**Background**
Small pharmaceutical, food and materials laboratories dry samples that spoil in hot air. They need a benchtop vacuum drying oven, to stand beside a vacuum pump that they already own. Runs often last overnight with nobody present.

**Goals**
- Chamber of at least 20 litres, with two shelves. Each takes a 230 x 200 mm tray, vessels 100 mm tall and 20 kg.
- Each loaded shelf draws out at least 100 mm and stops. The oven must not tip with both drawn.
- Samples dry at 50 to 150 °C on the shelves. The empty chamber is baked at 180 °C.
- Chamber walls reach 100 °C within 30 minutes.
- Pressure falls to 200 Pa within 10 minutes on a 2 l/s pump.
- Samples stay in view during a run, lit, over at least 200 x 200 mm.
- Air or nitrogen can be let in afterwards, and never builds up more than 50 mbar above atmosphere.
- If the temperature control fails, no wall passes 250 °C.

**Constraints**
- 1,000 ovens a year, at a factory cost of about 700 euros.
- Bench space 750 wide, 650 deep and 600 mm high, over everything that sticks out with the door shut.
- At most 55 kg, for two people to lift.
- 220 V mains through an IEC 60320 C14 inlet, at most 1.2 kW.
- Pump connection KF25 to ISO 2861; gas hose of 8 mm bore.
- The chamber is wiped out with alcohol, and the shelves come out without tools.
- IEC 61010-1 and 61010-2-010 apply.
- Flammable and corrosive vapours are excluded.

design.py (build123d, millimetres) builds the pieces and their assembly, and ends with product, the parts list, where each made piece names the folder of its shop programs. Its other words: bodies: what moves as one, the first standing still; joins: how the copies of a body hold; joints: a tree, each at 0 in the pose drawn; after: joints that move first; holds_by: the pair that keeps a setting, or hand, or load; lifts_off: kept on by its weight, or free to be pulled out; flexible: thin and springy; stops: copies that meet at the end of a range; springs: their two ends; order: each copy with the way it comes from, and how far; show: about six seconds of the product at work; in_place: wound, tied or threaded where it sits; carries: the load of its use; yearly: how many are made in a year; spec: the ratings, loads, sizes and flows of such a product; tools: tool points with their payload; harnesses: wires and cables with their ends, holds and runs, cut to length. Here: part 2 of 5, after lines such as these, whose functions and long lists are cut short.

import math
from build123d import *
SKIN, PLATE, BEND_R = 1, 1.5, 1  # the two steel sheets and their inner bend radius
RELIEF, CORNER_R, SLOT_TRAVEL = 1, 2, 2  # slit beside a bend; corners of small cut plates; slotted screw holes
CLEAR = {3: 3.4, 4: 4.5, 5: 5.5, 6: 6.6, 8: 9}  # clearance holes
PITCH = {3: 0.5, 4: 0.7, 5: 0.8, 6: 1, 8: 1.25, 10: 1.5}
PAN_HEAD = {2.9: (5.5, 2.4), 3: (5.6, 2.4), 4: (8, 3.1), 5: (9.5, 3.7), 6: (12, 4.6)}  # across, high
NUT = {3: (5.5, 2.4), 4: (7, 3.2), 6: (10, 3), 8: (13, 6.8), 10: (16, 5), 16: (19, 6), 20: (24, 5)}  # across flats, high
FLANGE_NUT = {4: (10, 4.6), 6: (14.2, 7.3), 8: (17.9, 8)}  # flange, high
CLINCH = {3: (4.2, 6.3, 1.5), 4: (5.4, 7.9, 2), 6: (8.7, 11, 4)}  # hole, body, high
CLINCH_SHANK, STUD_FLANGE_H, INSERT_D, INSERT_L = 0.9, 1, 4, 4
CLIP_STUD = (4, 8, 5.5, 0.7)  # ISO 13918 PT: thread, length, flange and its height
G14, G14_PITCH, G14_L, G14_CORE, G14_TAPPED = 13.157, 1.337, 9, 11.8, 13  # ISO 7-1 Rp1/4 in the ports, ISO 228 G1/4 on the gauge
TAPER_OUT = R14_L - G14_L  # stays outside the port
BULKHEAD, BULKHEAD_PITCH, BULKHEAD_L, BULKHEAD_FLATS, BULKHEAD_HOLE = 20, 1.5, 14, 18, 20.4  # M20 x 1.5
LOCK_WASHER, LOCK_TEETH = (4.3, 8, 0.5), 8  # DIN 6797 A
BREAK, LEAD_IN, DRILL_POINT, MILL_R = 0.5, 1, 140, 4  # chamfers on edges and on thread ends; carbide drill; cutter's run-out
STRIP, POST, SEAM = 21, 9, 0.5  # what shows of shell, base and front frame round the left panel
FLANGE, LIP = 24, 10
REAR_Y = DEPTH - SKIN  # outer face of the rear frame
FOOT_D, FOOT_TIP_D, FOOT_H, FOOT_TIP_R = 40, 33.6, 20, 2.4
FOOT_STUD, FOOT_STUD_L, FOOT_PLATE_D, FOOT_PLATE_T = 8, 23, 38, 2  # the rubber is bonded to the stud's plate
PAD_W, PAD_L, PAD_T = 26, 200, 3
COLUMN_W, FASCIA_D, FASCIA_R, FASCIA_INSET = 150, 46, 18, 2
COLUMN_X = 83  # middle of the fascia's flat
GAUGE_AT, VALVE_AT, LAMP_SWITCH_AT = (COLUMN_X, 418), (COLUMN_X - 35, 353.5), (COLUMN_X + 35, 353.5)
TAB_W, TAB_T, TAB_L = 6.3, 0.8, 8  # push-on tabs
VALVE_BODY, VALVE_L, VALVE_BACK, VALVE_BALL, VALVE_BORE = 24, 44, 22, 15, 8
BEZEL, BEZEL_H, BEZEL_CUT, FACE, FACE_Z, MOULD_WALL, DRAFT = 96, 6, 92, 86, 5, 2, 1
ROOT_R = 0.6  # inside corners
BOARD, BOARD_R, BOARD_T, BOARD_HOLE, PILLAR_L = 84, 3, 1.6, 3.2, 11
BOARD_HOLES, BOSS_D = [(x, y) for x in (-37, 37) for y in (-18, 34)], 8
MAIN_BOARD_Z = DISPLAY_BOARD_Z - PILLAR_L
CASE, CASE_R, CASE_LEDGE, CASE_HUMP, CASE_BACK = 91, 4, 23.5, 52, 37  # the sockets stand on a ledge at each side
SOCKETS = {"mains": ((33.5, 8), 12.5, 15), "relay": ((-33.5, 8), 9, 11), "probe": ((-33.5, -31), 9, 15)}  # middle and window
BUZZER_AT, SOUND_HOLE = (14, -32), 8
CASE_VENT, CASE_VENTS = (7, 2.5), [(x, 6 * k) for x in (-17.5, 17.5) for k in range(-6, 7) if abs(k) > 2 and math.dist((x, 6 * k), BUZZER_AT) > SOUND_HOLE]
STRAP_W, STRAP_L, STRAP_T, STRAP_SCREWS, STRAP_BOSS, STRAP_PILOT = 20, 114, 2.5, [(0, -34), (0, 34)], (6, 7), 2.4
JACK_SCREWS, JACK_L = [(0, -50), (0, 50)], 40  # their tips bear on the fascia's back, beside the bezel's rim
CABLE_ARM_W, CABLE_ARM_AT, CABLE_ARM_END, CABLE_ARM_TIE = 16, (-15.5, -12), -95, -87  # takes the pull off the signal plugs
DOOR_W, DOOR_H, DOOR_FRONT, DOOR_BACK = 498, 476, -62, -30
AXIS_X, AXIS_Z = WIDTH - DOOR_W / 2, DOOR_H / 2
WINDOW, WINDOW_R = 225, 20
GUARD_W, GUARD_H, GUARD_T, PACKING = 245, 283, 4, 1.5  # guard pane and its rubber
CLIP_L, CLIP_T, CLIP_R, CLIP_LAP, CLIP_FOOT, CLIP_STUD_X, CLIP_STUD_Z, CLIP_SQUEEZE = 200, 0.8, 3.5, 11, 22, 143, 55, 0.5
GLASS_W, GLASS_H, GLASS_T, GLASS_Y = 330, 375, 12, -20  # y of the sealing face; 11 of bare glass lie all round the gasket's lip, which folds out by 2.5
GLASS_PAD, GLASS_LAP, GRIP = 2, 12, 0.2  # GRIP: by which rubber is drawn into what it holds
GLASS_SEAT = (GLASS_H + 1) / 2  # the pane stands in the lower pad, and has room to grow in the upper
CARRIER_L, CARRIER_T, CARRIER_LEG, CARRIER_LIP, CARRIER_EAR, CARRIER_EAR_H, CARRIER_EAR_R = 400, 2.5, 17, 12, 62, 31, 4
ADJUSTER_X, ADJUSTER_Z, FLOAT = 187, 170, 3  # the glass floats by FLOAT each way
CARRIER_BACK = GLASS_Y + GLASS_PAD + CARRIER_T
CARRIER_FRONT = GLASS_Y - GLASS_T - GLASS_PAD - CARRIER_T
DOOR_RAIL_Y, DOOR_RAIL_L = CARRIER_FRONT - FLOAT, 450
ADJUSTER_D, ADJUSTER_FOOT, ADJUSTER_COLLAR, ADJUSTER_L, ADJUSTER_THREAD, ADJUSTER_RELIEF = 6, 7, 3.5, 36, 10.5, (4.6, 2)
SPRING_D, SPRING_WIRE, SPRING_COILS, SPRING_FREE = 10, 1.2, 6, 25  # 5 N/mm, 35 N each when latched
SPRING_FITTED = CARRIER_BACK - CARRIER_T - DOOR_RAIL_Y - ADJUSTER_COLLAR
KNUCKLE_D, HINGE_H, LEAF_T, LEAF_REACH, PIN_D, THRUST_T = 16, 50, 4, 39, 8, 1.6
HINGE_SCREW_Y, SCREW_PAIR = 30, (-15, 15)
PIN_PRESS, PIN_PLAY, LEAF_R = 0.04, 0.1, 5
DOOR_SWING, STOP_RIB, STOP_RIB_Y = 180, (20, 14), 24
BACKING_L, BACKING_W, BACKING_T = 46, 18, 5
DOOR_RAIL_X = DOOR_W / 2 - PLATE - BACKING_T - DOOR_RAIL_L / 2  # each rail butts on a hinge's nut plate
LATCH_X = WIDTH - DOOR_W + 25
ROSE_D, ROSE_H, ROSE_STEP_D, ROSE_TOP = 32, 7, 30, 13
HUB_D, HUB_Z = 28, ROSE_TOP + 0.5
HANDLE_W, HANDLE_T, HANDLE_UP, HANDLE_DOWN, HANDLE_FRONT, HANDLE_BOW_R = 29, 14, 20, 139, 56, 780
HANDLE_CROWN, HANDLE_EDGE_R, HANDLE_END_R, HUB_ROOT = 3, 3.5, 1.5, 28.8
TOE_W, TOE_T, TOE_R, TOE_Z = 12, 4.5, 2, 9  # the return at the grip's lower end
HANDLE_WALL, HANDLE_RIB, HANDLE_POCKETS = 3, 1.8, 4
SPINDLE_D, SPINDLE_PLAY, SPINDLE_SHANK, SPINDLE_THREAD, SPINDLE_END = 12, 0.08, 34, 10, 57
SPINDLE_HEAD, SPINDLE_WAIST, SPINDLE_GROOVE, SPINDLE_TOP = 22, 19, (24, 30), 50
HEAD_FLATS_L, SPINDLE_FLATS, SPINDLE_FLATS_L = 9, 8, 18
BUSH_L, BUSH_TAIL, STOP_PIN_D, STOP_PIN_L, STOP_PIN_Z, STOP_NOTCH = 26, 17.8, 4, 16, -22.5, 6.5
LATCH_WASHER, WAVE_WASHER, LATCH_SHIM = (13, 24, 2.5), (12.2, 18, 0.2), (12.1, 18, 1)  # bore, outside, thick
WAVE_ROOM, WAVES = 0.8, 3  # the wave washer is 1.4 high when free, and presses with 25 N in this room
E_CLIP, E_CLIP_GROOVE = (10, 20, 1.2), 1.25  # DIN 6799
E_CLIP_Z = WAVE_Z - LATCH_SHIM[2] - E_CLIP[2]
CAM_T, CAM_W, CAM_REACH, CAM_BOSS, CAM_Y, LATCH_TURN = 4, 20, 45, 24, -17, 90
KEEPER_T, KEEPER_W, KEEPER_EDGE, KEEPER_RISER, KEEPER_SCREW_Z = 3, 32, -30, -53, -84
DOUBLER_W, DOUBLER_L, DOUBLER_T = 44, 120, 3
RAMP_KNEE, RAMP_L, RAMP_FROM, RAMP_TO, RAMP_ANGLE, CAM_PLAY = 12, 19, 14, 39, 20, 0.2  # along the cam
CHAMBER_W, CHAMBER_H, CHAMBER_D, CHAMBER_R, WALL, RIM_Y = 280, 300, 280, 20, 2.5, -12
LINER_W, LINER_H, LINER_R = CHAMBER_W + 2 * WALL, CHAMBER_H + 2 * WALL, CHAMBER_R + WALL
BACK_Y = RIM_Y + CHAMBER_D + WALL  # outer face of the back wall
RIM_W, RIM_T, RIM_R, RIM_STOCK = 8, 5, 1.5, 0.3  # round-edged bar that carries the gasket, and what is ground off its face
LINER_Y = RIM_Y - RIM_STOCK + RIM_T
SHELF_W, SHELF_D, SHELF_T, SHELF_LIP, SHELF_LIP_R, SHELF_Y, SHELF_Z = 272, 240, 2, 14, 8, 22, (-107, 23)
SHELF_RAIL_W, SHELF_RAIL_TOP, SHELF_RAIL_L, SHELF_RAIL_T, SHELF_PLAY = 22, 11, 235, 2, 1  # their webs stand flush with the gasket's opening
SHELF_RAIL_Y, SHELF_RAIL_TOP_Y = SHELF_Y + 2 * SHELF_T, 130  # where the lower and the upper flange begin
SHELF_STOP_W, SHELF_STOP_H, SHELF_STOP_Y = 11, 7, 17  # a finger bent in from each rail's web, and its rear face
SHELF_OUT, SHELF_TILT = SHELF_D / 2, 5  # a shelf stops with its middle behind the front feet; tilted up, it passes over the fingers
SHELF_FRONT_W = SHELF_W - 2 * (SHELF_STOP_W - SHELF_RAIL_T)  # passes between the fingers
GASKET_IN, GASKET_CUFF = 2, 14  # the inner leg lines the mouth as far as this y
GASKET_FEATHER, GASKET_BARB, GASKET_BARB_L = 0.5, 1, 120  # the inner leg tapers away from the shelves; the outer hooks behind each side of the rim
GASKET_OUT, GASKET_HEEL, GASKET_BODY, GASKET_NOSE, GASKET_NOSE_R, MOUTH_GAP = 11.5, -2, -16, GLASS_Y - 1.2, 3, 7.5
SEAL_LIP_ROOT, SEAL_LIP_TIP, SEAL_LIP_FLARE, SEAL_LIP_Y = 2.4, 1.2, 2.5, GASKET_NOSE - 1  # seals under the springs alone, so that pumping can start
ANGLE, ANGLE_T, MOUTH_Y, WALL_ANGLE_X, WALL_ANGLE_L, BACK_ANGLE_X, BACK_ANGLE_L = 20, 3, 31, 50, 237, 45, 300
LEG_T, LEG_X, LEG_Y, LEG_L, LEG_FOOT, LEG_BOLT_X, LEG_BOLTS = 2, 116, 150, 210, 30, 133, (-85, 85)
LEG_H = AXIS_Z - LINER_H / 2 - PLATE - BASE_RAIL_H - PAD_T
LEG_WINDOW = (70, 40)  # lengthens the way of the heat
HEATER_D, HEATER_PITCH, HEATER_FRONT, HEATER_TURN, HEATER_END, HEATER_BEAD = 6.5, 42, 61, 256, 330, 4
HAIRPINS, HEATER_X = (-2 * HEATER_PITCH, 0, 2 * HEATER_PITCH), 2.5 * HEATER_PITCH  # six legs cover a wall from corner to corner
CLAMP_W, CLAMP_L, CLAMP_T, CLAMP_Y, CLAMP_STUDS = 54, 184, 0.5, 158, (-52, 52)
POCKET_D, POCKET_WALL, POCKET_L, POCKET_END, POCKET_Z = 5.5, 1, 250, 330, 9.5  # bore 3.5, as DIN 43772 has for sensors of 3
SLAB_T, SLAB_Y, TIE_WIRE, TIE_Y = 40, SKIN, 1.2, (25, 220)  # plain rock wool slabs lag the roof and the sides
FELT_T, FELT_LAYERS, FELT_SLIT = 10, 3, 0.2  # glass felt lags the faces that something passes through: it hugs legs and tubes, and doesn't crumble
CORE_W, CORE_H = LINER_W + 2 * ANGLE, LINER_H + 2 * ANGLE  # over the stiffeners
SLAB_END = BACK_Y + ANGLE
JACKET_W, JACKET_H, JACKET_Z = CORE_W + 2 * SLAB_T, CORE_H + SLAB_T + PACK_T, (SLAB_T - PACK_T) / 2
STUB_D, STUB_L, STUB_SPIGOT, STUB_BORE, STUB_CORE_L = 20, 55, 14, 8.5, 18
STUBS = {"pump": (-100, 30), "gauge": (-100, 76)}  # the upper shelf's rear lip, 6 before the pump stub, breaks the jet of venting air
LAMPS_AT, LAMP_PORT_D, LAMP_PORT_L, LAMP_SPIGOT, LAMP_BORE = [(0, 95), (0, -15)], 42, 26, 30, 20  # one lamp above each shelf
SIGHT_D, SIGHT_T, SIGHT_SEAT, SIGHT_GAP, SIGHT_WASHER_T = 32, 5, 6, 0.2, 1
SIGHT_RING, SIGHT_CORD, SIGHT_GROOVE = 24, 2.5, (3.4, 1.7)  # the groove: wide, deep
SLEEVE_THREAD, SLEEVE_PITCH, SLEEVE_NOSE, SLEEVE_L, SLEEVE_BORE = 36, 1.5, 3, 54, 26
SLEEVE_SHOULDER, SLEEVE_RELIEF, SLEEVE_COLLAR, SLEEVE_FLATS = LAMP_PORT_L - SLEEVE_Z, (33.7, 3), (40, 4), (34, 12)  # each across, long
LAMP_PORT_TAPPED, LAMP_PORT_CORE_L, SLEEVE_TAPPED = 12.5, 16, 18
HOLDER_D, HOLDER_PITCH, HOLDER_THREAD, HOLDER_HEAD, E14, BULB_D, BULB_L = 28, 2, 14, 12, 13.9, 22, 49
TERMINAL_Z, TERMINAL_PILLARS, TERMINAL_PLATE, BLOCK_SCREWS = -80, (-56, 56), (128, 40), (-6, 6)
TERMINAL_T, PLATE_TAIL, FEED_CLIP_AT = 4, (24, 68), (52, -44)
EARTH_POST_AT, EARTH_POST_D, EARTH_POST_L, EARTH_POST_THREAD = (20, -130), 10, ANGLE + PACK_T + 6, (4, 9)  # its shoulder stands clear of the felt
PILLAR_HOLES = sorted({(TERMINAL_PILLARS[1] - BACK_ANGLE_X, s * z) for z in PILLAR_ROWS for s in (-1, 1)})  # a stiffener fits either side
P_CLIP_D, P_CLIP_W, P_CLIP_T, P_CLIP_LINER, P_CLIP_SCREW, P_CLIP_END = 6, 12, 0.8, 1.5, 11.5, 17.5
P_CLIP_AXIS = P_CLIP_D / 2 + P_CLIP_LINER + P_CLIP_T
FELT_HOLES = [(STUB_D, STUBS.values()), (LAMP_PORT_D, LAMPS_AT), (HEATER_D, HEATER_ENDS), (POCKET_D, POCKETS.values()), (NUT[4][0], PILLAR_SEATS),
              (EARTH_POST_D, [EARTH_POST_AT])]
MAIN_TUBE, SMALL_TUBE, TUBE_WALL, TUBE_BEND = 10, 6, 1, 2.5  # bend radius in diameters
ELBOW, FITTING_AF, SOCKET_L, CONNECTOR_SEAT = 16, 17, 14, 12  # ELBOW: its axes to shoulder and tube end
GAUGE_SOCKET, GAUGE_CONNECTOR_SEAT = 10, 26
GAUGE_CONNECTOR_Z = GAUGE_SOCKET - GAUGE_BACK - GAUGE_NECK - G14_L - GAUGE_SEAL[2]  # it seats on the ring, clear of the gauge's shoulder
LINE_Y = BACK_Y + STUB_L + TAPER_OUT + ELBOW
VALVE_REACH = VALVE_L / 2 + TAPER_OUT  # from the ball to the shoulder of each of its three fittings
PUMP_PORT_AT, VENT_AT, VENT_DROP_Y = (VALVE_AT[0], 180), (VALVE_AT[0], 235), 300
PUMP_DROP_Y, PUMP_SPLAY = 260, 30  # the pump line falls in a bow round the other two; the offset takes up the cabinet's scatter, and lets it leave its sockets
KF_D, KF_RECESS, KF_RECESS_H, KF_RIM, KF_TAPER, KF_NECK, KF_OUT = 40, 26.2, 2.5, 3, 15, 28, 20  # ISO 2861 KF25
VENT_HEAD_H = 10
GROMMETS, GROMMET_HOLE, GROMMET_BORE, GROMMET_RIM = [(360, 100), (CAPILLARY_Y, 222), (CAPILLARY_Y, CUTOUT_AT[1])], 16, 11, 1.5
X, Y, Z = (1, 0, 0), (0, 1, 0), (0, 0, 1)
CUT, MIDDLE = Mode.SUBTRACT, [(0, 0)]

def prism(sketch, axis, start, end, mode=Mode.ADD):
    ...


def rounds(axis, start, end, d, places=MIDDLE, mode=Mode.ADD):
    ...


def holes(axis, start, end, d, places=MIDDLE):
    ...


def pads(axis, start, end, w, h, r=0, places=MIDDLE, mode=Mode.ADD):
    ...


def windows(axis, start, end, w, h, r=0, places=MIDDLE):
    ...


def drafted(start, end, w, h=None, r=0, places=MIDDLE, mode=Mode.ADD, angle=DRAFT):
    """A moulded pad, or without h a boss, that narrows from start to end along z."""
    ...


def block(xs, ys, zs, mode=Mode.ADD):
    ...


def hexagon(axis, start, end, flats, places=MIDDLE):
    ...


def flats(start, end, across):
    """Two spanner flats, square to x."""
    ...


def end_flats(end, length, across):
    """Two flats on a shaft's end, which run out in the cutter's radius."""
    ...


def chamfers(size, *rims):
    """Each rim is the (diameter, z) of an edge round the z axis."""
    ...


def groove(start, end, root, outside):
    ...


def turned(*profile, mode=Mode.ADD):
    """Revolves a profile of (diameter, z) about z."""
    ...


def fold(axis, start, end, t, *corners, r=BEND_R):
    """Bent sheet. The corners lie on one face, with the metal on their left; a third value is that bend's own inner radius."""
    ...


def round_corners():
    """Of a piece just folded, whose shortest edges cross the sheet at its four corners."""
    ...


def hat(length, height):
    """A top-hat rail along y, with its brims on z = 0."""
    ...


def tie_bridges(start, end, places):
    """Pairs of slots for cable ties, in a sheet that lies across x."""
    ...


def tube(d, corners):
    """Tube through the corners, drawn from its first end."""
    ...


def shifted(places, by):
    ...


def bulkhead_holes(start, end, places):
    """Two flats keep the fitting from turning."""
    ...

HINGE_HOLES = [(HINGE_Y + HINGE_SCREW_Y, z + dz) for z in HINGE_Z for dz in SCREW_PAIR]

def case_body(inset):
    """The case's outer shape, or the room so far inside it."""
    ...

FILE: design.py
def make_controller_case():
    ledge, floor, board, (boss_d, boss_h) = MOULD_WALL - CASE_LEDGE, MOULD_WALL - CASE_BACK, MAIN_BOARD_Z - BOARD_T, STRAP_BOSS
    with BuildPart() as case:
        add(case_body(0))
        add(case_body(MOULD_WALL), mode=CUT)
        drafted(ledge, board, BOSS_D - 1, places=BOARD_HOLES)
        drafted(floor, floor + boss_h, boss_d, places=STRAP_SCREWS)
        fillet([edge for edge in case.edges() if edge.is_closed and min(abs(edge.center().Z - z) for z in (ledge, floor)) < GRIP], ROOT_R)
        drafted(board, -CASE_LEDGE, CLEAR[3] + 0.2, places=BOARD_HOLES, mode=CUT)
        drafted(floor + boss_h, -CASE_BACK, STRAP_PILOT, places=STRAP_SCREWS, mode=CUT, angle=DRAFT / 2)
        for middle, w, h in SOCKETS.values():
            windows(Z, -CASE_LEDGE, ledge, w, h, 1, [middle])
        windows(Z, -CASE_BACK, floor, *CASE_VENT, 1, CASE_VENTS)
        holes(Z, -CASE_BACK, floor, SOUND_HOLE, [BUZZER_AT])
    return case.part


def make_controller_clamp():
    """A bar across the case's back, with an arm for the signal cables."""
    back, (x, y) = -CASE_BACK - STRAP_T, CABLE_ARM_AT
    with BuildPart() as strap:
        pads(Z, back, -CASE_BACK, STRAP_W, STRAP_L, STRAP_T)
        fold(Y, y - CABLE_ARM_W / 2, y + CABLE_ARM_W / 2, STRAP_T, (0, -CASE_BACK), (x, -CASE_BACK), (x, CABLE_ARM_END), r=STRAP_T)
        fillet(strap.edges().filter_by(Axis.X).group_by(Axis.Z)[0], STRAP_T)
        tie_bridges(x, x + STRAP_T, [Location((y, CABLE_ARM_TIE), 90)])
        holes(Z, back, -CASE_BACK, CLEAR[3], STRAP_SCREWS)
        holes(Z, back, -CASE_BACK, 4, JACK_SCREWS)  # tapped M4
        holes(Z, back, -CASE_BACK, CLEAR[6])  # clears the mark of the case's sprue
    return strap.part


def bare_board():
    with BuildPart() as board:
        pads(Z, 0, BOARD_T, BOARD, BOARD, BOARD_R)
        holes(Z, 0, BOARD_T, BOARD_HOLE, BOARD_HOLES)
    return board.part


def make_display_board():
    return bare_board()


def make_main_board():
    return bare_board()


# ======== Chamber

def make_liner():
    with BuildPart() as liner:
        pads(Y, LINER_Y, BACK_Y - WALL, LINER_W, LINER_H, LINER_R)
        windows(Y, LINER_Y, BACK_Y - WALL, CHAMBER_W, CHAMBER_H, CHAMBER_R)
    return liner.part


def mouth():
    with BuildSketch(Plane.XZ, mode=Mode.PRIVATE) as opening:
        RectangleRounded(CHAMBER_W, CHAMBER_H, CHAMBER_R)
    return opening.sketch.wire()


def make_rim_ring():
    """Spreads the door's 10 kN under the gasket, to 1.1 MPa; its face is ground flat once the chamber is welded."""
    with BuildPart() as ring:
        with BuildSketch(Pos(CHAMBER_W / 2, LINER_Y)):
            RectangleRounded(RIM_W, RIM_T, RIM_R, align=(Align.MIN, Align.MAX))
        sweep(path=mouth())
        split(bisect_by=Plane.XZ.offset(-RIM_Y), keep=Keep.BOTTOM)
    return ring.part


def make_liner_back():
    with BuildPart() as back:
        pads(Y, -WALL, 0, LINER_W, LINER_H, LINER_R)
        holes(Y, -WALL, 0, STUB_SPIGOT + 0.2, STUBS.values())
        holes(Y, -WALL, 0, LAMP_SPIGOT + 0.2, LAMPS_AT)
    return back.part


def angle_bar(length):
    """Angle along y that stands on the toe of one leg."""
    block((0, ANGLE_T), (-length / 2, length / 2), (0, ANGLE))
    block((0, ANGLE), (-length / 2, length / 2), (ANGLE - ANGLE_T, ANGLE))


def mitred_angle(inside):
    with BuildPart() as angle:
        angle_bar(inside + 2 * ANGLE)
        with BuildSketch(Plane.YZ):
            Polygon((-inside / 2, 0), (inside / 2, 0), (inside / 2 + ANGLE, ANGLE), (-inside / 2 - ANGLE, ANGLE), align=None)
        extrude(amount=ANGLE, mode=Mode.INTERSECT)
    return angle.part


def make_mouth_beam():
    return mitred_angle(LINER_W)


def make_mouth_post():
    return mitred_angle(LINER_H)


def make_wall_stiffener():
    with BuildPart() as angle:
        angle_bar(WALL_ANGLE_L)
    return angle.part


def make_back_stiffener():
    with BuildPart() as angle:
        angle_bar(BACK_ANGLE_L)
        holes(Z, ANGLE - ANGLE_T, ANGLE, 4, PILLAR_HOLES)  # tapped M4
    return angle.part


def make_chamber_leg():
    with BuildPart() as leg:
        fold(Y, -LEG_L / 2, LEG_L / 2, LEG_T, (0, LEG_H), (0, 0), (LEG_FOOT, 0), r=LEG_T)
        windows(X, 0, LEG_T, *LEG_WINDOW, LIP, [(s * (LEG_WINDOW[0] / 2 + LIP), LEG_H / 2) for s in (-1, 1)])
        holes(Z, 0, LEG_T, CLINCH[6][0], [(LEG_BOLT_X - LEG_X, y) for y in LEG_BOLTS])
    return leg.part


def make_insulating_pad():
    """A runner, glued across both base rails, on which a leg slides home."""
    with BuildPart() as pad:
        pads(Z, 0, PAD_T, PAD_W, PAD_L, CORNER_R)
        with BuildSketch():
            with Locations(*[(0, y) for y in LEG_BOLTS]):
                SlotCenterToCenter(SLOT_TRAVEL, CLEAR[6] + 1, rotation=90)
        extrude(amount=PAD_T, mode=CUT)
    return pad.part


def make_shelf_rail():
    """For the right wall. The finger at its front stops a drawn shelf, whose rear lip the upper flange holds down."""
    t, top, rear = SHELF_RAIL_T, SHELF_LIP + SHELF_PLAY + SHELF_RAIL_T, SHELF_RAIL_Y + SHELF_RAIL_L
    web = (t + RELIEF, top - 2 * t - RELIEF)
    with BuildPart() as rail:
        fold(Y, SHELF_RAIL_Y, rear, t, (-SHELF_RAIL_W, -t), (0, -t), (0, top), (-SHELF_RAIL_TOP, top), r=t)
        block((-SHELF_RAIL_TOP, 0), (SHELF_RAIL_Y, SHELF_RAIL_TOP_Y), (web[1], top), CUT)
        lower, upper, *_ = rail.edges().filter_by(Axis.Z).group_by(Axis.X)
        fillet(lower + upper, CORNER_R)
        block((-t, 0), (SHELF_STOP_Y + t + RELIEF, SHELF_RAIL_Y), web)
        fold(Z, -t, SHELF_STOP_H, t, (-SHELF_STOP_W, SHELF_STOP_Y - t), (0, SHELF_STOP_Y - t), (0, SHELF_RAIL_Y - t), r=t)
        fillet(rail.edges(Select.LAST).filter_by(Axis.Y).group_by(Axis.X)[0], CORNER_R)
    return rail.part


def make_left_shelf_rail():
    with BuildPart() as rail:
        add(make_shelf_rail())
        mirror(about=Plane.YZ, mode=Mode.REPLACE)
    return rail.part


def make_shelf():
    """The front lip turns down and stops on the rails' ends; the rear lip turns up. The narrower front runs between the rails' fingers, as far as its shoulders."""
    shoulder = SHELF_STOP_Y + SHELF_OUT - SHELF_Y
    with BuildPart() as shelf:
        fold(X, -SHELF_W / 2, SHELF_W / 2, SHELF_T, (SHELF_D - SHELF_T, SHELF_LIP - SHELF_T), (SHELF_D - SHELF_T, 0), (0, 0), (0, -SHELF_LIP), r=SHELF_T)
        windows(Z, -SHELF_LIP, 0, SHELF_W - SHELF_FRONT_W, 2 * shoulder, BEND_R, [(-SHELF_W / 2, 0), (SHELF_W / 2, 0)])
        front, *_, rear = shelf.edges().filter_by(Axis.Y).group_by(Axis.Z)
        fillet(front, SHELF_LIP_R)
        fillet(rear, CORNER_R)
    return shelf.part


def make_gasket():
    """60 Shore, drawn free. The springs fold the lip until the glass meets the nose, which the vacuum's 10 kN then squeeze."""
    tip = GASKET_OUT + SEAL_LIP_FLARE
    with BuildPart() as gasket:
        with BuildSketch(Pos(CHAMBER_W / 2, 0)) as section:
            Polygon((-GASKET_FEATHER, GASKET_CUFF), (-GASKET_IN, GASKET_HEEL), (-GASKET_IN, GASKET_NOSE), (RIM_W, GASKET_NOSE), (RIM_W, GASKET_BODY),
                    (GASKET_OUT, GASKET_BODY), (GASKET_OUT, GASKET_HEEL), (0, GASKET_HEEL), (0, GASKET_CUFF), align=None)
            fillet(section.vertices().group_by(Axis.Y)[0], GASKET_NOSE_R)
            Polygon((GASKET_OUT - SEAL_LIP_ROOT, GASKET_BODY), (tip - SEAL_LIP_TIP, SEAL_LIP_Y), (tip, SEAL_LIP_Y), (GASKET_OUT, GASKET_BODY), align=None)
            with Locations((GRIP, RIM_Y)):
                RectangleRounded(RIM_W - 2 * GRIP, GASKET_HEEL - RIM_Y + RIM_R, RIM_R, align=Align.MIN, mode=CUT)
        sweep(path=mouth())
        for s in (-1, 1):
            pads(Y, LINER_Y, GASKET_HEEL, 2 * GASKET_BARB, GASKET_BARB_L, places=[(s * (CHAMBER_W / 2 + RIM_W), 0)])
            pads(Y, LINER_Y, GASKET_HEEL, GASKET_BARB_L, 2 * GASKET_BARB, places=[(0, s * (CHAMBER_H / 2 + RIM_W))])
    return gasket.part


def make_port_stub():
    floor = STUB_L - STUB_CORE_L
    with BuildPart() as stub:
        rounds(Z, 0, STUB_L, STUB_D)
        rounds(Z, -WALL, 0, STUB_SPIGOT)
        holes(Z, -WALL, STUB_L, STUB_BORE)
        turned((0, STUB_L), (G14_CORE, STUB_L), (G14_CORE, floor), (0, floor - G14_CORE / 2 / math.tan(math.radians(DRILL_POINT / 2))), mode=CUT)
        holes(Z, STUB_L - G14_TAPPED, STUB_L, G14)
        chamfers(BREAK, (STUB_D, STUB_L), (G14, STUB_L), (STUB_BORE, -WALL))
    return stub.part


def make_earth_post():
    """Welded blind to the chamber's back; it takes the earth wire's ring, and holds nothing else."""
    d, length = EARTH_POST_THREAD
    with BuildPart() as post:
        rounds(Z, 0, EARTH_POST_L, EARTH_POST_D)
        rounds(Z, EARTH_POST_L, EARTH_POST_L + length, d)
        chamfers(BREAK, (EARTH_POST_D, EARTH_POST_L), (d, EARTH_POST_L + length))
    return post.part


def make_lamp_port():
    wide, deep = SIGHT_GROOVE
    with BuildPart() as port:
        rounds(Z, 0, LAMP_PORT_L, LAMP_PORT_D)
        rounds(Z, -WALL, 0, LAMP_SPIGOT)
        holes(Z, -WALL, LAMP_PORT_L, LAMP_BORE)
        holes(Z, SIGHT_SEAT, LAMP_PORT_L, SIGHT_D + SEAM)
        holes(Z, LAMP_PORT_L - LAMP_PORT_CORE_L, LAMP_PORT_L, SLEEVE_THREAD - SLEEVE_PITCH)
        holes(Z, LAMP_PORT_L - LAMP_PORT_TAPPED, LAMP_PORT_L, SLEEVE_THREAD)
        groove(SIGHT_SEAT - deep, SIGHT_SEAT, SIGHT_RING, SIGHT_RING + 2 * wide)  # the vacuum draws the O-ring onto its inner wall
        chamfers(BREAK, (LAMP_PORT_D, LAMP_PORT_L), (SLEEVE_THREAD, LAMP_PORT_L), (LAMP_BORE, -WALL))
    return port.part


def make_sight_washer():
    return washer(SLEEVE_BORE, SIGHT_D, SIGHT_WASHER_T)


def make_lamp_sleeve():
    """Its collar stops on the port, and so sets the squeeze of the O-ring under the sight glass."""
    (relief_d, relief_l), (collar_d, collar_l), (across, flats_l) = SLEEVE_RELIEF, SLEEVE_COLLAR, SLEEVE_FLATS
    with BuildPart() as sleeve:
        rounds(Z, 0, SLEEVE_NOSE, SIGHT_D)
        rounds(Z, SLEEVE_NOSE, SLEEVE_L, SLEEVE_THREAD)
        rounds(Z, SLEEVE_SHOULDER, SLEEVE_SHOULDER + collar_l, collar_d)
        groove(SLEEVE_SHOULDER - relief_l, SLEEVE_SHOULDER, relief_d, collar_d)
        holes(Z, 0, SLEEVE_L, SLEEVE_BORE)
        holes(Z, SLEEVE_L - SLEEVE_TAPPED, SLEEVE_L, HOLDER_D)
        chamfers(LEAD_IN, (SLEEVE_THREAD, SLEEVE_NOSE))
        chamfers(BREAK, (SIGHT_D, 0), (collar_d, SLEEVE_SHOULDER + collar_l), (SLEEVE_THREAD, SLEEVE_L), (HOLDER_D, SLEEVE_L))
        flats(SLEEVE_L - flats_l, SLEEVE_L, across)
    return sleeve.part


def make_heater_clamp():
    """A spring strip over the two legs of a hairpin, drawn free at the height of its spacers; fitted, it bears 280 MPa."""
    with BuildPart() as clamp:
        pads(Z, 0, CLAMP_T, CLAMP_W, CLAMP_L, CORNER_R)
        holes(Z, 0, CLAMP_T, CLEAR[5], [(0, y) for y in CLAMP_STUDS])
    return clamp.part


def make_sensor_pocket():
    """A tube, welded along the outside of a heated wall; its sensor slides in from the rear."""
    with BuildPart() as pocket:
        rounds(Z, -POCKET_L, 0, POCKET_D)
        holes(Z, -POCKET_L, 0, POCKET_D - 2 * POCKET_WALL)
    return pocket.part


def slab(width):
    with BuildPart() as wool:
        block((-width / 2, width / 2), (SLAB_Y, SLAB_END), (0, SLAB_T))
    return wool.part


def make_floor_insulation():
    with BuildPart() as floor:
        block((-CORE_W / 2, CORE_W / 2), (SLAB_Y, SLAB_END), (0, FELT_T))
        windows(Z, 0, FELT_T, FELT_SLIT, 2 * LEG_Y + LEG_L, places=[(s * (LEG_X + LEG_T / 2), 0) for s in (-1, 1)])  # slits, which the legs spread
    return floor.part


def make_back_insulation():
    """Each hole hugs what passes through it, so that no air leaves the jacket."""
    with BuildPart() as back:
        pads(Y, 0, FELT_T, JACKET_W, JACKET_H, places=[(0, JACKET_Z)])
        for d, places in FELT_HOLES:
            holes(Y, 0, FELT_T, d, places)
    return back.part


def make_mouth_insulation():
    """Half of the collar behind the front frame."""
    with BuildPart() as collar:
        block((-CORE_W / 2, CORE_W / 2), (0, FELT_T), (0, CORE_H / 2))
        windows(Y, 0, FELT_T, LINER_W, LINER_H, LINER_R)
    return collar.part


def make_tie_wire():
    # Drawn tight round the jacket; a closed loop without its twisted ends
    wide, high = JACKET_W + TIE_WIRE, JACKET_H + TIE_WIRE
    with BuildPart() as wire:
        with BuildSketch(Plane.XZ, mode=Mode.PRIVATE) as loop:
            RectangleRounded(wide, high, 2 * TIE_WIRE)
        with BuildSketch():
            with Locations((wide / 2, 0)):
                Circle(TIE_WIRE / 2)
        sweep(path=loop.sketch.wire())
    return wire.part


def make_terminal_plate():
    with BuildPart() as plate:
        with BuildSketch() as outline:
            Rectangle(*TERMINAL_PLATE)
            with Locations((TERMINAL_PLATE[0] / 2, 0)):
                Rectangle(*PLATE_TAIL, align=Align.MAX)
            fillet(outline.vertices(), CORNER_R)
        extrude(amount=TERMINAL_T)
        holes(Z, 0, TERMINAL_T, CLEAR[5], [(x, 0) for x in TERMINAL_PILLARS])
        holes(Z, 0, TERMINAL_T, 3, [(x, 0) for x in BLOCK_SCREWS])  # tapped M3
        holes(Z, 0, TERMINAL_T, 4, [FEED_CLIP_AT])  # tapped M4
    return plate.part


# ======== Lines, in the cabinet's coordinates

def chamber_end(name):
    return AXIS_X + STUBS[name][0] - ELBOW, LINE_Y, AXIS_Z + STUBS[name][1]


VALVE_END_Y = VALVE_BACK - FASCIA_D + ELBOW
GAUGE_END_Y = GAUGE_CONNECTOR_SEAT - GAUGE_CONNECTOR_Z - FASCIA_D
COMMON_END_Y, REAR_END_Y = VALVE_BACK - FASCIA_D + VALVE_REACH + CONNECTOR_SEAT, REAR_Y - BULKHEAD_L - TAPER_OUT - CONNECTOR_SEAT
SUCTION_Z, GAUGE_LINE_Z, VENT_LINE_Z = chamber_end("pump")[2], chamber_end("gauge")[2], VALVE_AT[1] - VALVE_REACH - ELBOW
SUCTION_LINE = [chamber_end("pump"), *[(VALVE_AT[0], y, z) for y, z in ((LINE_Y, SUCTION_Z), (LINE_Y, VALVE_AT[1]), (COMMON_END_Y, VALVE_AT[1]))]]
PUMP_LINE_Z = VALVE_AT[1] + VALVE_REACH + ELBOW
PUMP_FALL = (PUMP_LINE_Z - PUMP_PORT_AT[1]) / 2  # of each leg of the bow
PUMP_LINE = [*[(VALVE_AT[0], y, PUMP_LINE_Z) for y in (VALVE_END_Y, PUMP_DROP_Y)],
             (VALVE_AT[0] + PUMP_FALL * math.tan(math.radians(PUMP_SPLAY)), PUMP_DROP_Y, PUMP_LINE_Z - PUMP_FALL),
             *[(PUMP_PORT_AT[0], y, PUMP_PORT_AT[1]) for y in (PUMP_DROP_Y, REAR_END_Y)]]
GAUGE_LINE = [chamber_end("gauge"), (COLUMN_X, LINE_Y, GAUGE_LINE_Z), (COLUMN_X, LINE_Y, GAUGE_AT[1]), (COLUMN_X, GAUGE_END_Y, GAUGE_AT[1])]
VENT_LINE = [(VENT_AT[0], y, z) for y, z in ((VALVE_END_Y, VENT_LINE_Z), (VENT_DROP_Y, VENT_LINE_Z), (VENT_DROP_Y, VENT_AT[1]), (REAR_END_Y, VENT_AT[1]))]


def line(d, corners):
    with BuildPart() as pipe:
        tube(d, corners)
    return pipe.part


def make_suction_line():
    return line(MAIN_TUBE, SUCTION_LINE)


def make_pump_line():
    return line(MAIN_TUBE, PUMP_LINE)


def make_gauge_line():
    return line(SMALL_TUBE, GAUGE_LINE)


def make_vent_line():
    return line(SMALL_TUBE, VENT_LINE)


def make_pump_port():
    """KF25 flange on an M20 bulkhead, tapped Rp1/4 inside."""
    cone = (KF_D - KF_NECK) / 2 * math.tan(math.radians(KF_TAPER))
    with BuildPart() as port:
        turned((0, 0), (KF_NECK, 0), (KF_NECK, KF_OUT - KF_RIM - cone), (KF_D, KF_OUT - KF_RIM), (KF_D, KF_OUT), (0, KF_OUT))
        rounds(Z, -BULKHEAD_L, 0, BULKHEAD)
        holes(Z, -BULKHEAD_L, KF_OUT, G14_CORE)
        holes(Z, KF_OUT - KF_RECESS_H, KF_OUT, KF_RECESS)
        holes(Z, -BULKHEAD_L, G14_TAPPED - BULKHEAD_L, G14)
        chamfers(LEAD_IN, (BULKHEAD, -BULKHEAD_L))
        chamfers(BREAK, (G14, -BULKHEAD_L), (G14_CORE, KF_OUT - KF_RECESS_H))
        flats(-BULKHEAD_L, 0, BULKHEAD_FLATS)
    return port.part


def make_vent_socket():
    """An M20 bulkhead, tapped Rp1/4 right through."""
    with BuildPart() as socket:
        hexagon(Z, 0, VENT_HEAD_H, NUT[BULKHEAD][0])
        rounds(Z, -BULKHEAD_L, 0, BULKHEAD)
        holes(Z, -BULKHEAD_L, VENT_HEAD_H, G14)
        chamfers(LEAD_IN, (BULKHEAD, -BULKHEAD_L))
        chamfers(BREAK, (G14, VENT_HEAD_H), (G14, -BULKHEAD_L))
        flats(-BULKHEAD_L, 0, BULKHEAD_FLATS)
    return socket.part


# ======== Door

def make_door_pan():
    x, z, bend = DOOR_W / 2, DOOR_H / 2, PLATE + BEND_R
    walls = (DOOR_FRONT + bend + SEAM, DOOR_BACK - bend - SEAM)
    skin = (Y, DOOR_FRONT, DOOR_FRONT + PLATE)
    with BuildPart() as pan:
        fold(X, bend - x, x - bend, PLATE, (DOOR_BACK, z), (DOOR_FRONT, z), (DOOR_FRONT, -z), (DOOR_BACK, -z))
        fold(Z, bend - z, z - bend, PLATE, (LIP - x, DOOR_BACK), (-x, DOOR_BACK), (-x, DOOR_FRONT), (x, DOOR_FRONT), (x, DOOR_BACK), (x - LIP, DOOR_BACK))
        for s in (-1, 1):  # the walls run on to close the corners
            block((s * x, s * (x - PLATE)), walls, (-z, z))
            block((PLATE + SEAM / 2 - x, x - PLATE - SEAM / 2), (walls[0], DOOR_BACK), (s * z, s * (z - PLATE)))
        windows(*skin, WINDOW, WINDOW, WINDOW_R)
        bulkhead_holes(DOOR_FRONT, DOOR_FRONT + PLATE, [(LATCH_X - AXIS_X, 0)])
        holes(X, x - PLATE, x, CLEAR[6], shifted(HINGE_HOLES, (-2 * HINGE_SCREW_Y, -AXIS_Z)))
    return pan.part


def make_door_rail():
    height = DOOR_RAIL_Y - DOOR_FRONT - PLATE
    with BuildPart() as rail:
        hat(DOOR_RAIL_L, height)
        holes(Z, height - PLATE, height, CLINCH[6][0], [(0, s * ADJUSTER_X - DOOR_RAIL_X) for s in (-1, 1)])
    return rail.part


def make_latch_doubler():
    """Stiffens the door's skin under the handle."""
    with BuildPart() as doubler:
        pads(Y, 0, DOUBLER_T, DOUBLER_W, DOUBLER_L, DOUBLER_T)
        bulkhead_holes(0, DOUBLER_T, MIDDLE)
    return doubler.part


def make_guard_packing():
    """A channel round the guard pane; it sits between the brims of the door's rails."""
    high = GUARD_T + 2 * PACKING
    with BuildPart() as packing:
        pads(Z, 0, high, GUARD_W + 2 * PACKING, GUARD_H + 2 * PACKING, WINDOW_R + PACKING)
        windows(Z, 0, high, WINDOW, WINDOW + GUARD_H - GUARD_W, WINDOW_R)
        windows(Z, PACKING, PACKING + GUARD_T, GUARD_W, GUARD_H, WINDOW_R)
    return packing.part


def make_guard_clip():
    """A spring strip, drawn free from the line of its studs; it follows the packing as that settles."""
    step, under = GUARD_W / 2 + PACKING + RELIEF - CLIP_STUD_X, GUARD_T + 2 * PACKING - CLIP_SQUEEZE
    with BuildPart() as clip:
        fold(Y, -CLIP_L / 2, CLIP_L / 2, CLIP_T, (step - CLIP_LAP, under), (step, under), (step + under, 0), (step + under + CLIP_FOOT, 0), r=CLIP_R)
        round_corners()
        holes(Z, 0, CLIP_T, CLIP_STUD[2] + SEAM, [(0, -CLIP_STUD_Z), (0, CLIP_STUD_Z)])
    return clip.part


def make_glass_pad():
    """A boot over the pane's edge, which lies at z = 0."""
    with BuildPart() as pad:
        block((-GLASS_W / 2 - GLASS_PAD, GLASS_W / 2 + GLASS_PAD), (CARRIER_FRONT + CARRIER_T - GRIP, CARRIER_BACK - CARRIER_T + GRIP), (-GLASS_LAP, GLASS_PAD))
        fillet(pad.edges().filter_by_position(Axis.Z, 1 - GLASS_LAP, GLASS_PAD), CARRIER_T + SEAM)
        block((-GLASS_W / 2, GLASS_W / 2), (GLASS_Y - GLASS_T + GRIP, GLASS_Y - GRIP), (-GLASS_LAP, 0), CUT)
    return pad.part


def make_glass_carrier():
    """A tray over the pad, with a gusseted ear for each spring."""
    top, end, bend = GLASS_PAD + CARRIER_T, GLASS_W / 2 + GLASS_PAD + CARRIER_T, 2 * CARRIER_T + SEAM
    low, back = top - CARRIER_LEG, (Y, CARRIER_BACK - CARRIER_T, CARRIER_BACK)
    tip, root, ear_top, ear_low = CARRIER_L / 2, CARRIER_L / 2 - CARRIER_EAR, top - bend, top - bend - CARRIER_EAR_H
    with BuildPart() as carrier:
        fold(X, bend - end, end - bend, CARRIER_T, (CARRIER_BACK, low), (CARRIER_BACK, top), (CARRIER_FRONT, top), (CARRIER_FRONT, top - CARRIER_LIP), r=CARRIER_T)
        fold(Y, CARRIER_FRONT + bend, CARRIER_BACK - bend, CARRIER_T, (end, low), (end, top), (-end, top), (-end, low), r=CARRIER_T)
        with BuildSketch() as ears:
            Polygon((root, low), (root + low - ear_low, ear_low), (tip, ear_low), (tip, ear_top), (root, ear_top), align=None)
            fillet(ears.vertices().sort_by(Axis.X)[2:], CARRIER_EAR_R)
            mirror(about=Plane.YZ)
        prism(ears.sketch, *back)
        holes(*back, CLEAR[6], [(-ADJUSTER_X, ADJUSTER_Z - GLASS_SEAT)])
        with BuildSketch() as slot:  # lets the carrier grow with the heat
            with Locations((ADJUSTER_X, ADJUSTER_Z - GLASS_SEAT)):
                SlotCenterToCenter(SLOT_TRAVEL, CLEAR[6])
        prism(slot.sketch, *back, CUT)
    return carrier.part

def make_glass_stud():
    """M6 at both ends; the carrier slides on the plain shank between."""
    relief_d, relief_l = ADJUSTER_RELIEF
    with BuildPart() as stud:
        rounds(Z, -ADJUSTER_FOOT, ADJUSTER_L, ADJUSTER_D)
        hexagon(Z, 0, ADJUSTER_COLLAR, SPRING_D)
        groove(-relief_l, 0, relief_d, SPRING_D)
        chamfers((ADJUSTER_D - relief_d) / 2, (ADJUSTER_D, -ADJUSTER_FOOT), (ADJUSTER_D, ADJUSTER_L))
    return stud.part


def make_glass_spring():
    return washer(SPRING_D - 2 * SPRING_WIRE, SPRING_D, SPRING_FITTED)


def make_hinge_leaf():
    """One casting serves cabinet and door; its rib meets that of the other leaf when the door is fully open."""
    r, knuckle = KNUCKLE_D / 2, (-HINGE_H / 2, -THRUST_T / 2)
    with BuildPart() as leaf:
        block((-r, LEAF_T - r), (r + 1, LEAF_REACH), (-HINGE_H / 2, HINGE_H / 2))
        fillet(leaf.edges().filter_by(Axis.X).group_by(Axis.Y)[-1], LEAF_R)
        block((-r, LEAF_T - r), (0, r + 1), knuckle)
        rounds(Z, *knuckle, KNUCKLE_D)
        pads(X, LEAF_T - r, 0, *STOP_RIB, CORNER_R, [(STOP_RIB_Y, 0)])
        fillet(leaf.edges(Select.LAST).group_by(Axis.X)[0], ROOT_R)
        holes(Z, *knuckle, PIN_D)
        chamfers(BREAK, (PIN_D, knuckle[1]))
        with BuildSketch(Plane.YZ.offset(-r)):
            with Locations(*[(HINGE_SCREW_Y, z) for z in SCREW_PAIR]):
                SlotCenterToCenter(SLOT_TRAVEL, CLEAR[5])
        extrude(amount=LEAF_T, mode=CUT)
    return leaf.part


def make_hinge_pin():
    tight, loose = PIN_D + PIN_PRESS, PIN_D - PIN_PLAY
    with BuildPart() as pin:
        rounds(Z, -HINGE_H / 2, -THRUST_T / 2, tight)
        rounds(Z, -THRUST_T / 2, HINGE_H / 2, loose)
        chamfers(LEAD_IN, (tight, -HINGE_H / 2), (loose, HINGE_H / 2))
    return pin.part


def make_latch_bush():
    _, washer_d, washer_t = LATCH_WASHER
    with BuildPart() as bush:
        turned((0, 0), (ROSE_D, 0), (ROSE_D, ROSE_H - 1), (ROSE_STEP_D, ROSE_H), (ROSE_STEP_D, ROSE_TOP - 1), (HUB_D, ROSE_TOP), (0, ROSE_TOP))
        turned((0, 0), (0, -BUSH_L), (BUSH_TAIL, -BUSH_L), (BUSH_TAIL, -BULKHEAD_L), (BULKHEAD, LEAD_IN - BULKHEAD_L), (BULKHEAD, 0))
        holes(Z, -BUSH_L, ROSE_TOP, SPINDLE_D)
        holes(Z, HUB_Z - washer_t, ROSE_TOP, washer_d + 1)
        chamfers(BREAK, (SPINDLE_D, HUB_Z - washer_t), (SPINDLE_D, -BUSH_L))
        flats(-BULKHEAD_L, 0, BULKHEAD_FLATS)
        block((-STOP_PIN_D / 2, BULKHEAD), (-BULKHEAD, STOP_PIN_D / 2), (-BUSH_L, STOP_NOTCH - BUSH_L), CUT)  # a quarter turn for the stop pin
    return bush.part


def spindle_head():
    """Grooved and flatted, to key the handle that is moulded over it."""
    with BuildPart() as head:
        rounds(Z, HUB_Z, SPINDLE_TOP, SPINDLE_HEAD)
        groove(*SPINDLE_GROOVE, SPINDLE_WAIST, HUB_D)
        chamfers(BREAK, (SPINDLE_HEAD, SPINDLE_TOP))
        end_flats(SPINDLE_TOP, HEAD_FLATS_L, SPINDLE_WAIST)
    return head.part


def make_latch_spindle():
    shank = SPINDLE_D - SPINDLE_PLAY
    with BuildPart() as spindle:
        add(spindle_head())
        rounds(Z, -SPINDLE_SHANK, HUB_Z, shank)
        rounds(Z, -SPINDLE_END, -SPINDLE_SHANK, SPINDLE_THREAD)
        groove(E_CLIP_Z, E_CLIP_Z + E_CLIP_GROOVE, E_CLIP[0], HUB_D)
        chamfers(1.2, (SPINDLE_THREAD, -SPINDLE_END))
        chamfers(BREAK, (shank, -SPINDLE_SHANK))
        end_flats(-SPINDLE_END, SPINDLE_FLATS_L, SPINDLE_FLATS)
        holes(Y, -SPINDLE_D, SPINDLE_D, STOP_PIN_D, [(0, STOP_PIN_Z)])
    return spindle.part


def bowed_bar(inset):
    """A crowned bar along y, bowed like the grip and so far inside its skin."""
    middle, arc = (HANDLE_UP - HANDLE_DOWN) / 2, 14
    pivot = Axis((0, middle, HANDLE_FRONT - HANDLE_BOW_R), X)
    half, front = HANDLE_W / 2 - inset, HANDLE_FRONT - inset
    edge = half - HANDLE_T * math.tan(math.radians(DRAFT)), front - HANDLE_CROWN * (2 * half / HANDLE_W) ** 2
    with BuildPart() as bar:
        with BuildSketch(Plane.XZ.offset(-middle), mode=Mode.PRIVATE) as section:
            with BuildLine():
                Polyline((-edge[0], edge[1]), (-half, front - HANDLE_T), (half, front - HANDLE_T), edge)
                ThreePointArc(edge, (0, front), (-edge[0], edge[1]))
            make_face()
            fillet(section.vertices().group_by(Axis.Y)[-1], max(HANDLE_EDGE_R - inset, 1.5))
        revolve(section.sketch.face().rotate(pivot, -arc / 2), pivot, arc)
    return bar.part


def make_door_handle():
    """Moulded over the spindle's head."""
    back, length, middle = HANDLE_FRONT - HANDLE_T, HANDLE_UP + HANDLE_DOWN, (HANDLE_UP - HANDLE_DOWN) / 2
    pitch, toe = (length - 2 * HANDLE_WALL + HANDLE_RIB) / HANDLE_POCKETS, [(0, TOE_T / 2 + SEAM - HANDLE_DOWN)]
    pockets = [(0, middle + pitch * (k - (HANDLE_POCKETS - 1) / 2)) for k in range(HANDLE_POCKETS)]
    with BuildPart() as cores:  # pockets in the back
        add(bowed_bar(HANDLE_WALL))
        drafted(back - HANDLE_T, HANDLE_FRONT, 2 * HANDLE_W, pitch - HANDLE_RIB, TOE_R, pockets, Mode.INTERSECT)
        fillet([e for core in cores.solids() for k in (0, -1) for e in core.faces().sort_by(Axis.Y)[k].edges()], 2 * ROOT_R)
        drafted(back, HANDLE_FRONT, HUB_ROOT, mode=CUT, angle=-DRAFT)
        drafted(back - HANDLE_CROWN, HANDLE_FRONT, TOE_W, TOE_T, TOE_R, toe, CUT, -DRAFT)
    with BuildPart() as handle:
        add(bowed_bar(0))
        drafted(back - HANDLE_T, HANDLE_FRONT + 1, 2 * HANDLE_W, length, TOE_R, [(0, middle)], Mode.INTERSECT)
        fillet([e for k in (0, -1) for e in handle.faces().sort_by(Axis.Y)[k].edges()], HANDLE_END_R)
        add(cores.part, mode=CUT)
        drafted(back, HUB_Z, HUB_ROOT)
        drafted(back - HANDLE_CROWN, TOE_Z, TOE_W, TOE_T, TOE_R, toe)
        fillet(handle.faces().sort_by(Axis.Z)[0].edges(), 2 * ROOT_R)
        add(spindle_head(), mode=CUT)
    return handle.part


def make_latch_cam():
    """A wing on the leading edge rides up behind the keeper and draws the door in."""
    slope = math.radians(RAMP_ANGLE)
    with BuildPart() as cam:
        with BuildSketch():
            Circle(CAM_BOSS / 2)
            RectangleRounded(CAM_W, CAM_REACH, CAM_REACH - RAMP_TO, align=(Align.CENTER, Align.MAX))
        extrude(amount=CAM_T)
        fold(Y, -RAMP_TO, -RAMP_FROM, CAM_T, (0, CAM_T), (-RAMP_KNEE, CAM_T), (-RAMP_KNEE - RAMP_L * math.cos(slope), CAM_T - RAMP_L * math.sin(slope)), r=CAM_T)
        with BuildSketch():
            Circle((SPINDLE_THREAD + CAM_PLAY) / 2)
            Rectangle(SPINDLE_FLATS + CAM_PLAY, CAM_BOSS, mode=Mode.INTERSECT)
        extrude(amount=CAM_T, mode=CUT)
    return cam.part


def make_latch_keeper():
    """Drawn from the spindle's axis on the front frame."""
    foot = KEEPER_SCREW_Z - BACKING_L / 2
    with BuildPart() as keeper:
        fold(X, RAMP_KNEE - KEEPER_W, RAMP_KNEE, KEEPER_T, (0, foot), (0, KEEPER_RISER), (CAM_Y, KEEPER_RISER), (CAM_Y, KEEPER_EDGE), r=KEEPER_T)
        corners = keeper.edges().filter_by(Axis.Y).group_by(Axis.Z)
        fillet(corners[0] + corners[-1], KEEPER_T)
        holes(Y, -KEEPER_T, 0, CLEAR[5], [(0, KEEPER_SCREW_Z + z) for z in SCREW_PAIR])
    return keeper.part


# ======== Standard parts

def screw(d, length, pointed=False):
    across, high = PAN_HEAD[d]
    with BuildPart() as part:
        rounds(Z, 0, high, across)
        fillet(part.edges().sort_by(Axis.Z)[-1], high / 2)
        rounds(Z, -length, 0, d)
        chamfer(part.edges().sort_by(Axis.Z)[0], d * (0.4 if pointed else 0.12))
        windows(Z, high / 2, high, d, d / 4)
        windows(Z, high / 2, high, d / 4, d)
    return part.part


def set_screw(d, length):
    with BuildPart() as part:
        rounds(Z, -length, 0, d)
        chamfer(part.edges().sort_by(Axis.Z)[0], 0.12 * d)
        with BuildSketch():
            RegularPolygon(d / 4, 6, major_radius=False)
        extrude(amount=-length / 3, mode=CUT)
    return part.part


def nut(d):
    across, high = NUT[d]
    with BuildPart() as part:
        hexagon(Z, 0, high, across)
        holes(Z, 0, high, d)
    return part.part


def flange_nut(d):
    flange, high = FLANGE_NUT[d]
    with BuildPart() as part:
        rounds(Z, 0, d / 5, flange)
        hexagon(Z, 0, high, NUT[d][0])
        holes(Z, 0, high, d)
    return part.part


def washer(bore, outside, thick):
    with BuildPart() as part:
        rounds(Z, 0, thick, outside)
        holes(Z, 0, thick, bore)
    return part.part


def make_earth_washer():
    bore, outside, thick = LOCK_WASHER
    with BuildPart() as part:
        with BuildSketch():
            Circle(outside / 2)
            Circle(bore / 2, mode=CUT)
            with PolarLocations(outside / 2, LOCK_TEETH):
                Rectangle((outside - bore) / 2, 2 * thick, mode=CUT)
        extrude(amount=thick)
    return part.part


def make_wave_washer():
    """At its working height."""
    bore, outside, thick = WAVE_WASHER
    swing, turns = (WAVE_ROOM - thick) / 2, [math.radians(a) for a in range(0, 360, 10)]
    rims = [Edge.make_spline([(d / 2 * math.cos(a), d / 2 * math.sin(a), swing * (1 + math.cos(WAVES * a))) for a in turns], periodic=True) for d in (bore, outside)]
    with BuildPart() as part:
        extrude(Face.make_surface_from_curves(*rims), amount=thick, dir=Z)
    return part.part


def make_e_clip():
    root, outside, thick = E_CLIP
    with BuildPart() as clip:
        add(washer(*E_CLIP))
        windows(Z, 0, thick, outside, 0.85 * root, places=[(outside / 2, 0)])
    return clip.part


def clinch_nut(d):
    hole, body, high = CLINCH[d]
    with BuildPart() as part:
        turned((d, -CLINCH_SHANK), (hole, -CLINCH_SHANK), (hole, 0), (body, 0), (body, high), (d, high))
    return part.part


def weld_stud(d, length, flange, flange_h):
    with BuildPart() as part:
        rounds(Z, 0, flange_h, flange)
        rounds(Z, 0, length, d)
        chamfer(part.edges().sort_by(Axis.Z)[-1], 0.6 * PITCH[d])
    return part.part


def pillar(d, length):
    with BuildPart() as part:
        with BuildSketch():
            RegularPolygon(NUT[d][0] / 2, 6, major_radius=False, rotation=30)
        extrude(amount=length)
        holes(Z, length - 2 * d, length, d)
        rounds(Z, -2 * d, 0, d)
    return part.part


def disc(d, thick):
    with BuildPart() as part:
        rounds(Z, 0, thick, d)
    return part.part


def pane(w, h, thick, r):
    with BuildPart() as part:
        pads(Z, 0, thick, w, h, r)
    return part.part


def make_insert():
    with BuildPart() as insert:
        turned((3, -INSERT_L), (INSERT_D, -INSERT_L), (INSERT_D, 0), (3, 0))
    return insert.part


def make_sight_ring():
    with BuildPart() as ring:
        Torus((SIGHT_RING + SIGHT_CORD) / 2, SIGHT_CORD / 2)
    return ring.part


def make_foot():
    with BuildPart() as foot:
        turned((0, -FOOT_H), (FOOT_TIP_D, -FOOT_H), (FOOT_D, 0), (0, 0))
        fillet(foot.edges().sort_by(Axis.Z)[0], FOOT_TIP_R)
        holes(Z, -FOOT_PLATE_T, 0, FOOT_PLATE_D)
    return foot.part


def make_foot_stud():
    with BuildPart() as stud:
        rounds(Z, -FOOT_PLATE_T, 0, FOOT_PLATE_D)
        rounds(Z, 0, FOOT_STUD_L, FOOT_STUD)
        chamfers(LEAD_IN, (FOOT_STUD, FOOT_STUD_L))
    return stud.part


def make_grommet():
    with BuildPart() as grommet:
        for start in (0, -SKIN - GROMMET_RIM):
            rounds(Z, start, start + GROMMET_RIM, GROMMET_HOLE + 2 * GROMMET_RIM)
        fillet(grommet.edges().filter_by(GeomType.CIRCLE), 0.6)
        rounds(Z, -SKIN, 0, GROMMET_HOLE)
        holes(Z, -SKIN - GROMMET_RIM, GROMMET_RIM, GROMMET_BORE)
    return grommet.part


def make_p_clip():
    """About its screw; the wires run along y."""
    with BuildPart() as band:
        with BuildSketch() as section:
            with Locations((-P_CLIP_SCREW, 0)):
                Rectangle(P_CLIP_END, 2 * P_CLIP_T, align=Align.MIN)
            with Locations((-P_CLIP_SCREW, P_CLIP_AXIS)):
                Circle(P_CLIP_AXIS)
                fillet(section.vertices().sort_by_distance((P_CLIP_AXIS - P_CLIP_SCREW, 2 * P_CLIP_T))[0], BEND_R)
                Circle(P_CLIP_AXIS - P_CLIP_T, mode=CUT)
        prism(section.sketch, Y, -P_CLIP_W / 2, P_CLIP_W / 2)
        fillet(band.edges().filter_by(Axis.Z).group_by(Axis.X)[-1], 0.4 * P_CLIP_W)
        holes(Z, 0, 2 * P_CLIP_T, CLEAR[4])
    return band.part


def make_p_clip_liner():
    return washer(P_CLIP_D, P_CLIP_D + 2 * P_CLIP_LINER, P_CLIP_W)


# ======== Bought units

def make_heater():
    """Three hairpins in series, 0.8 W/cm2; the rear bends pass round the stiffeners' ends, and the two tails are unheated."""
    r, z = HEATER_PITCH / 2, HEATER_D / 2
    ends = [(-HEATER_X, z), (HEATER_X, z)]
    with BuildPart() as heater:
        with BuildLine(Plane.XY.offset(z)) as path:
            for middle in HAIRPINS:
                CenterArc((middle, HEATER_FRONT), r, 180, 180)
                for x in (middle - r, middle + r):
                    Line((x, HEATER_FRONT), (x, HEATER_END if abs(x) == HEATER_X else HEATER_TURN))
            for x in (-HEATER_PITCH, HEATER_PITCH):
                CenterArc((x, HEATER_TURN), r, 0, 180)
        with BuildSketch(Plane.XZ.offset(-HEATER_END)):
            with Locations(ends[0]):
                Circle(HEATER_D / 2)
        sweep(path=Wire(path.line.edges()))
        rounds(Y, HEATER_END, HEATER_END + HEATER_BEAD, HEATER_D - 1, ends)
        pads(Y, HEATER_END + HEATER_BEAD, HEATER_END + HEATER_BEAD + TAB_L, TAB_W, TAB_T, places=ends)
    return heater.part
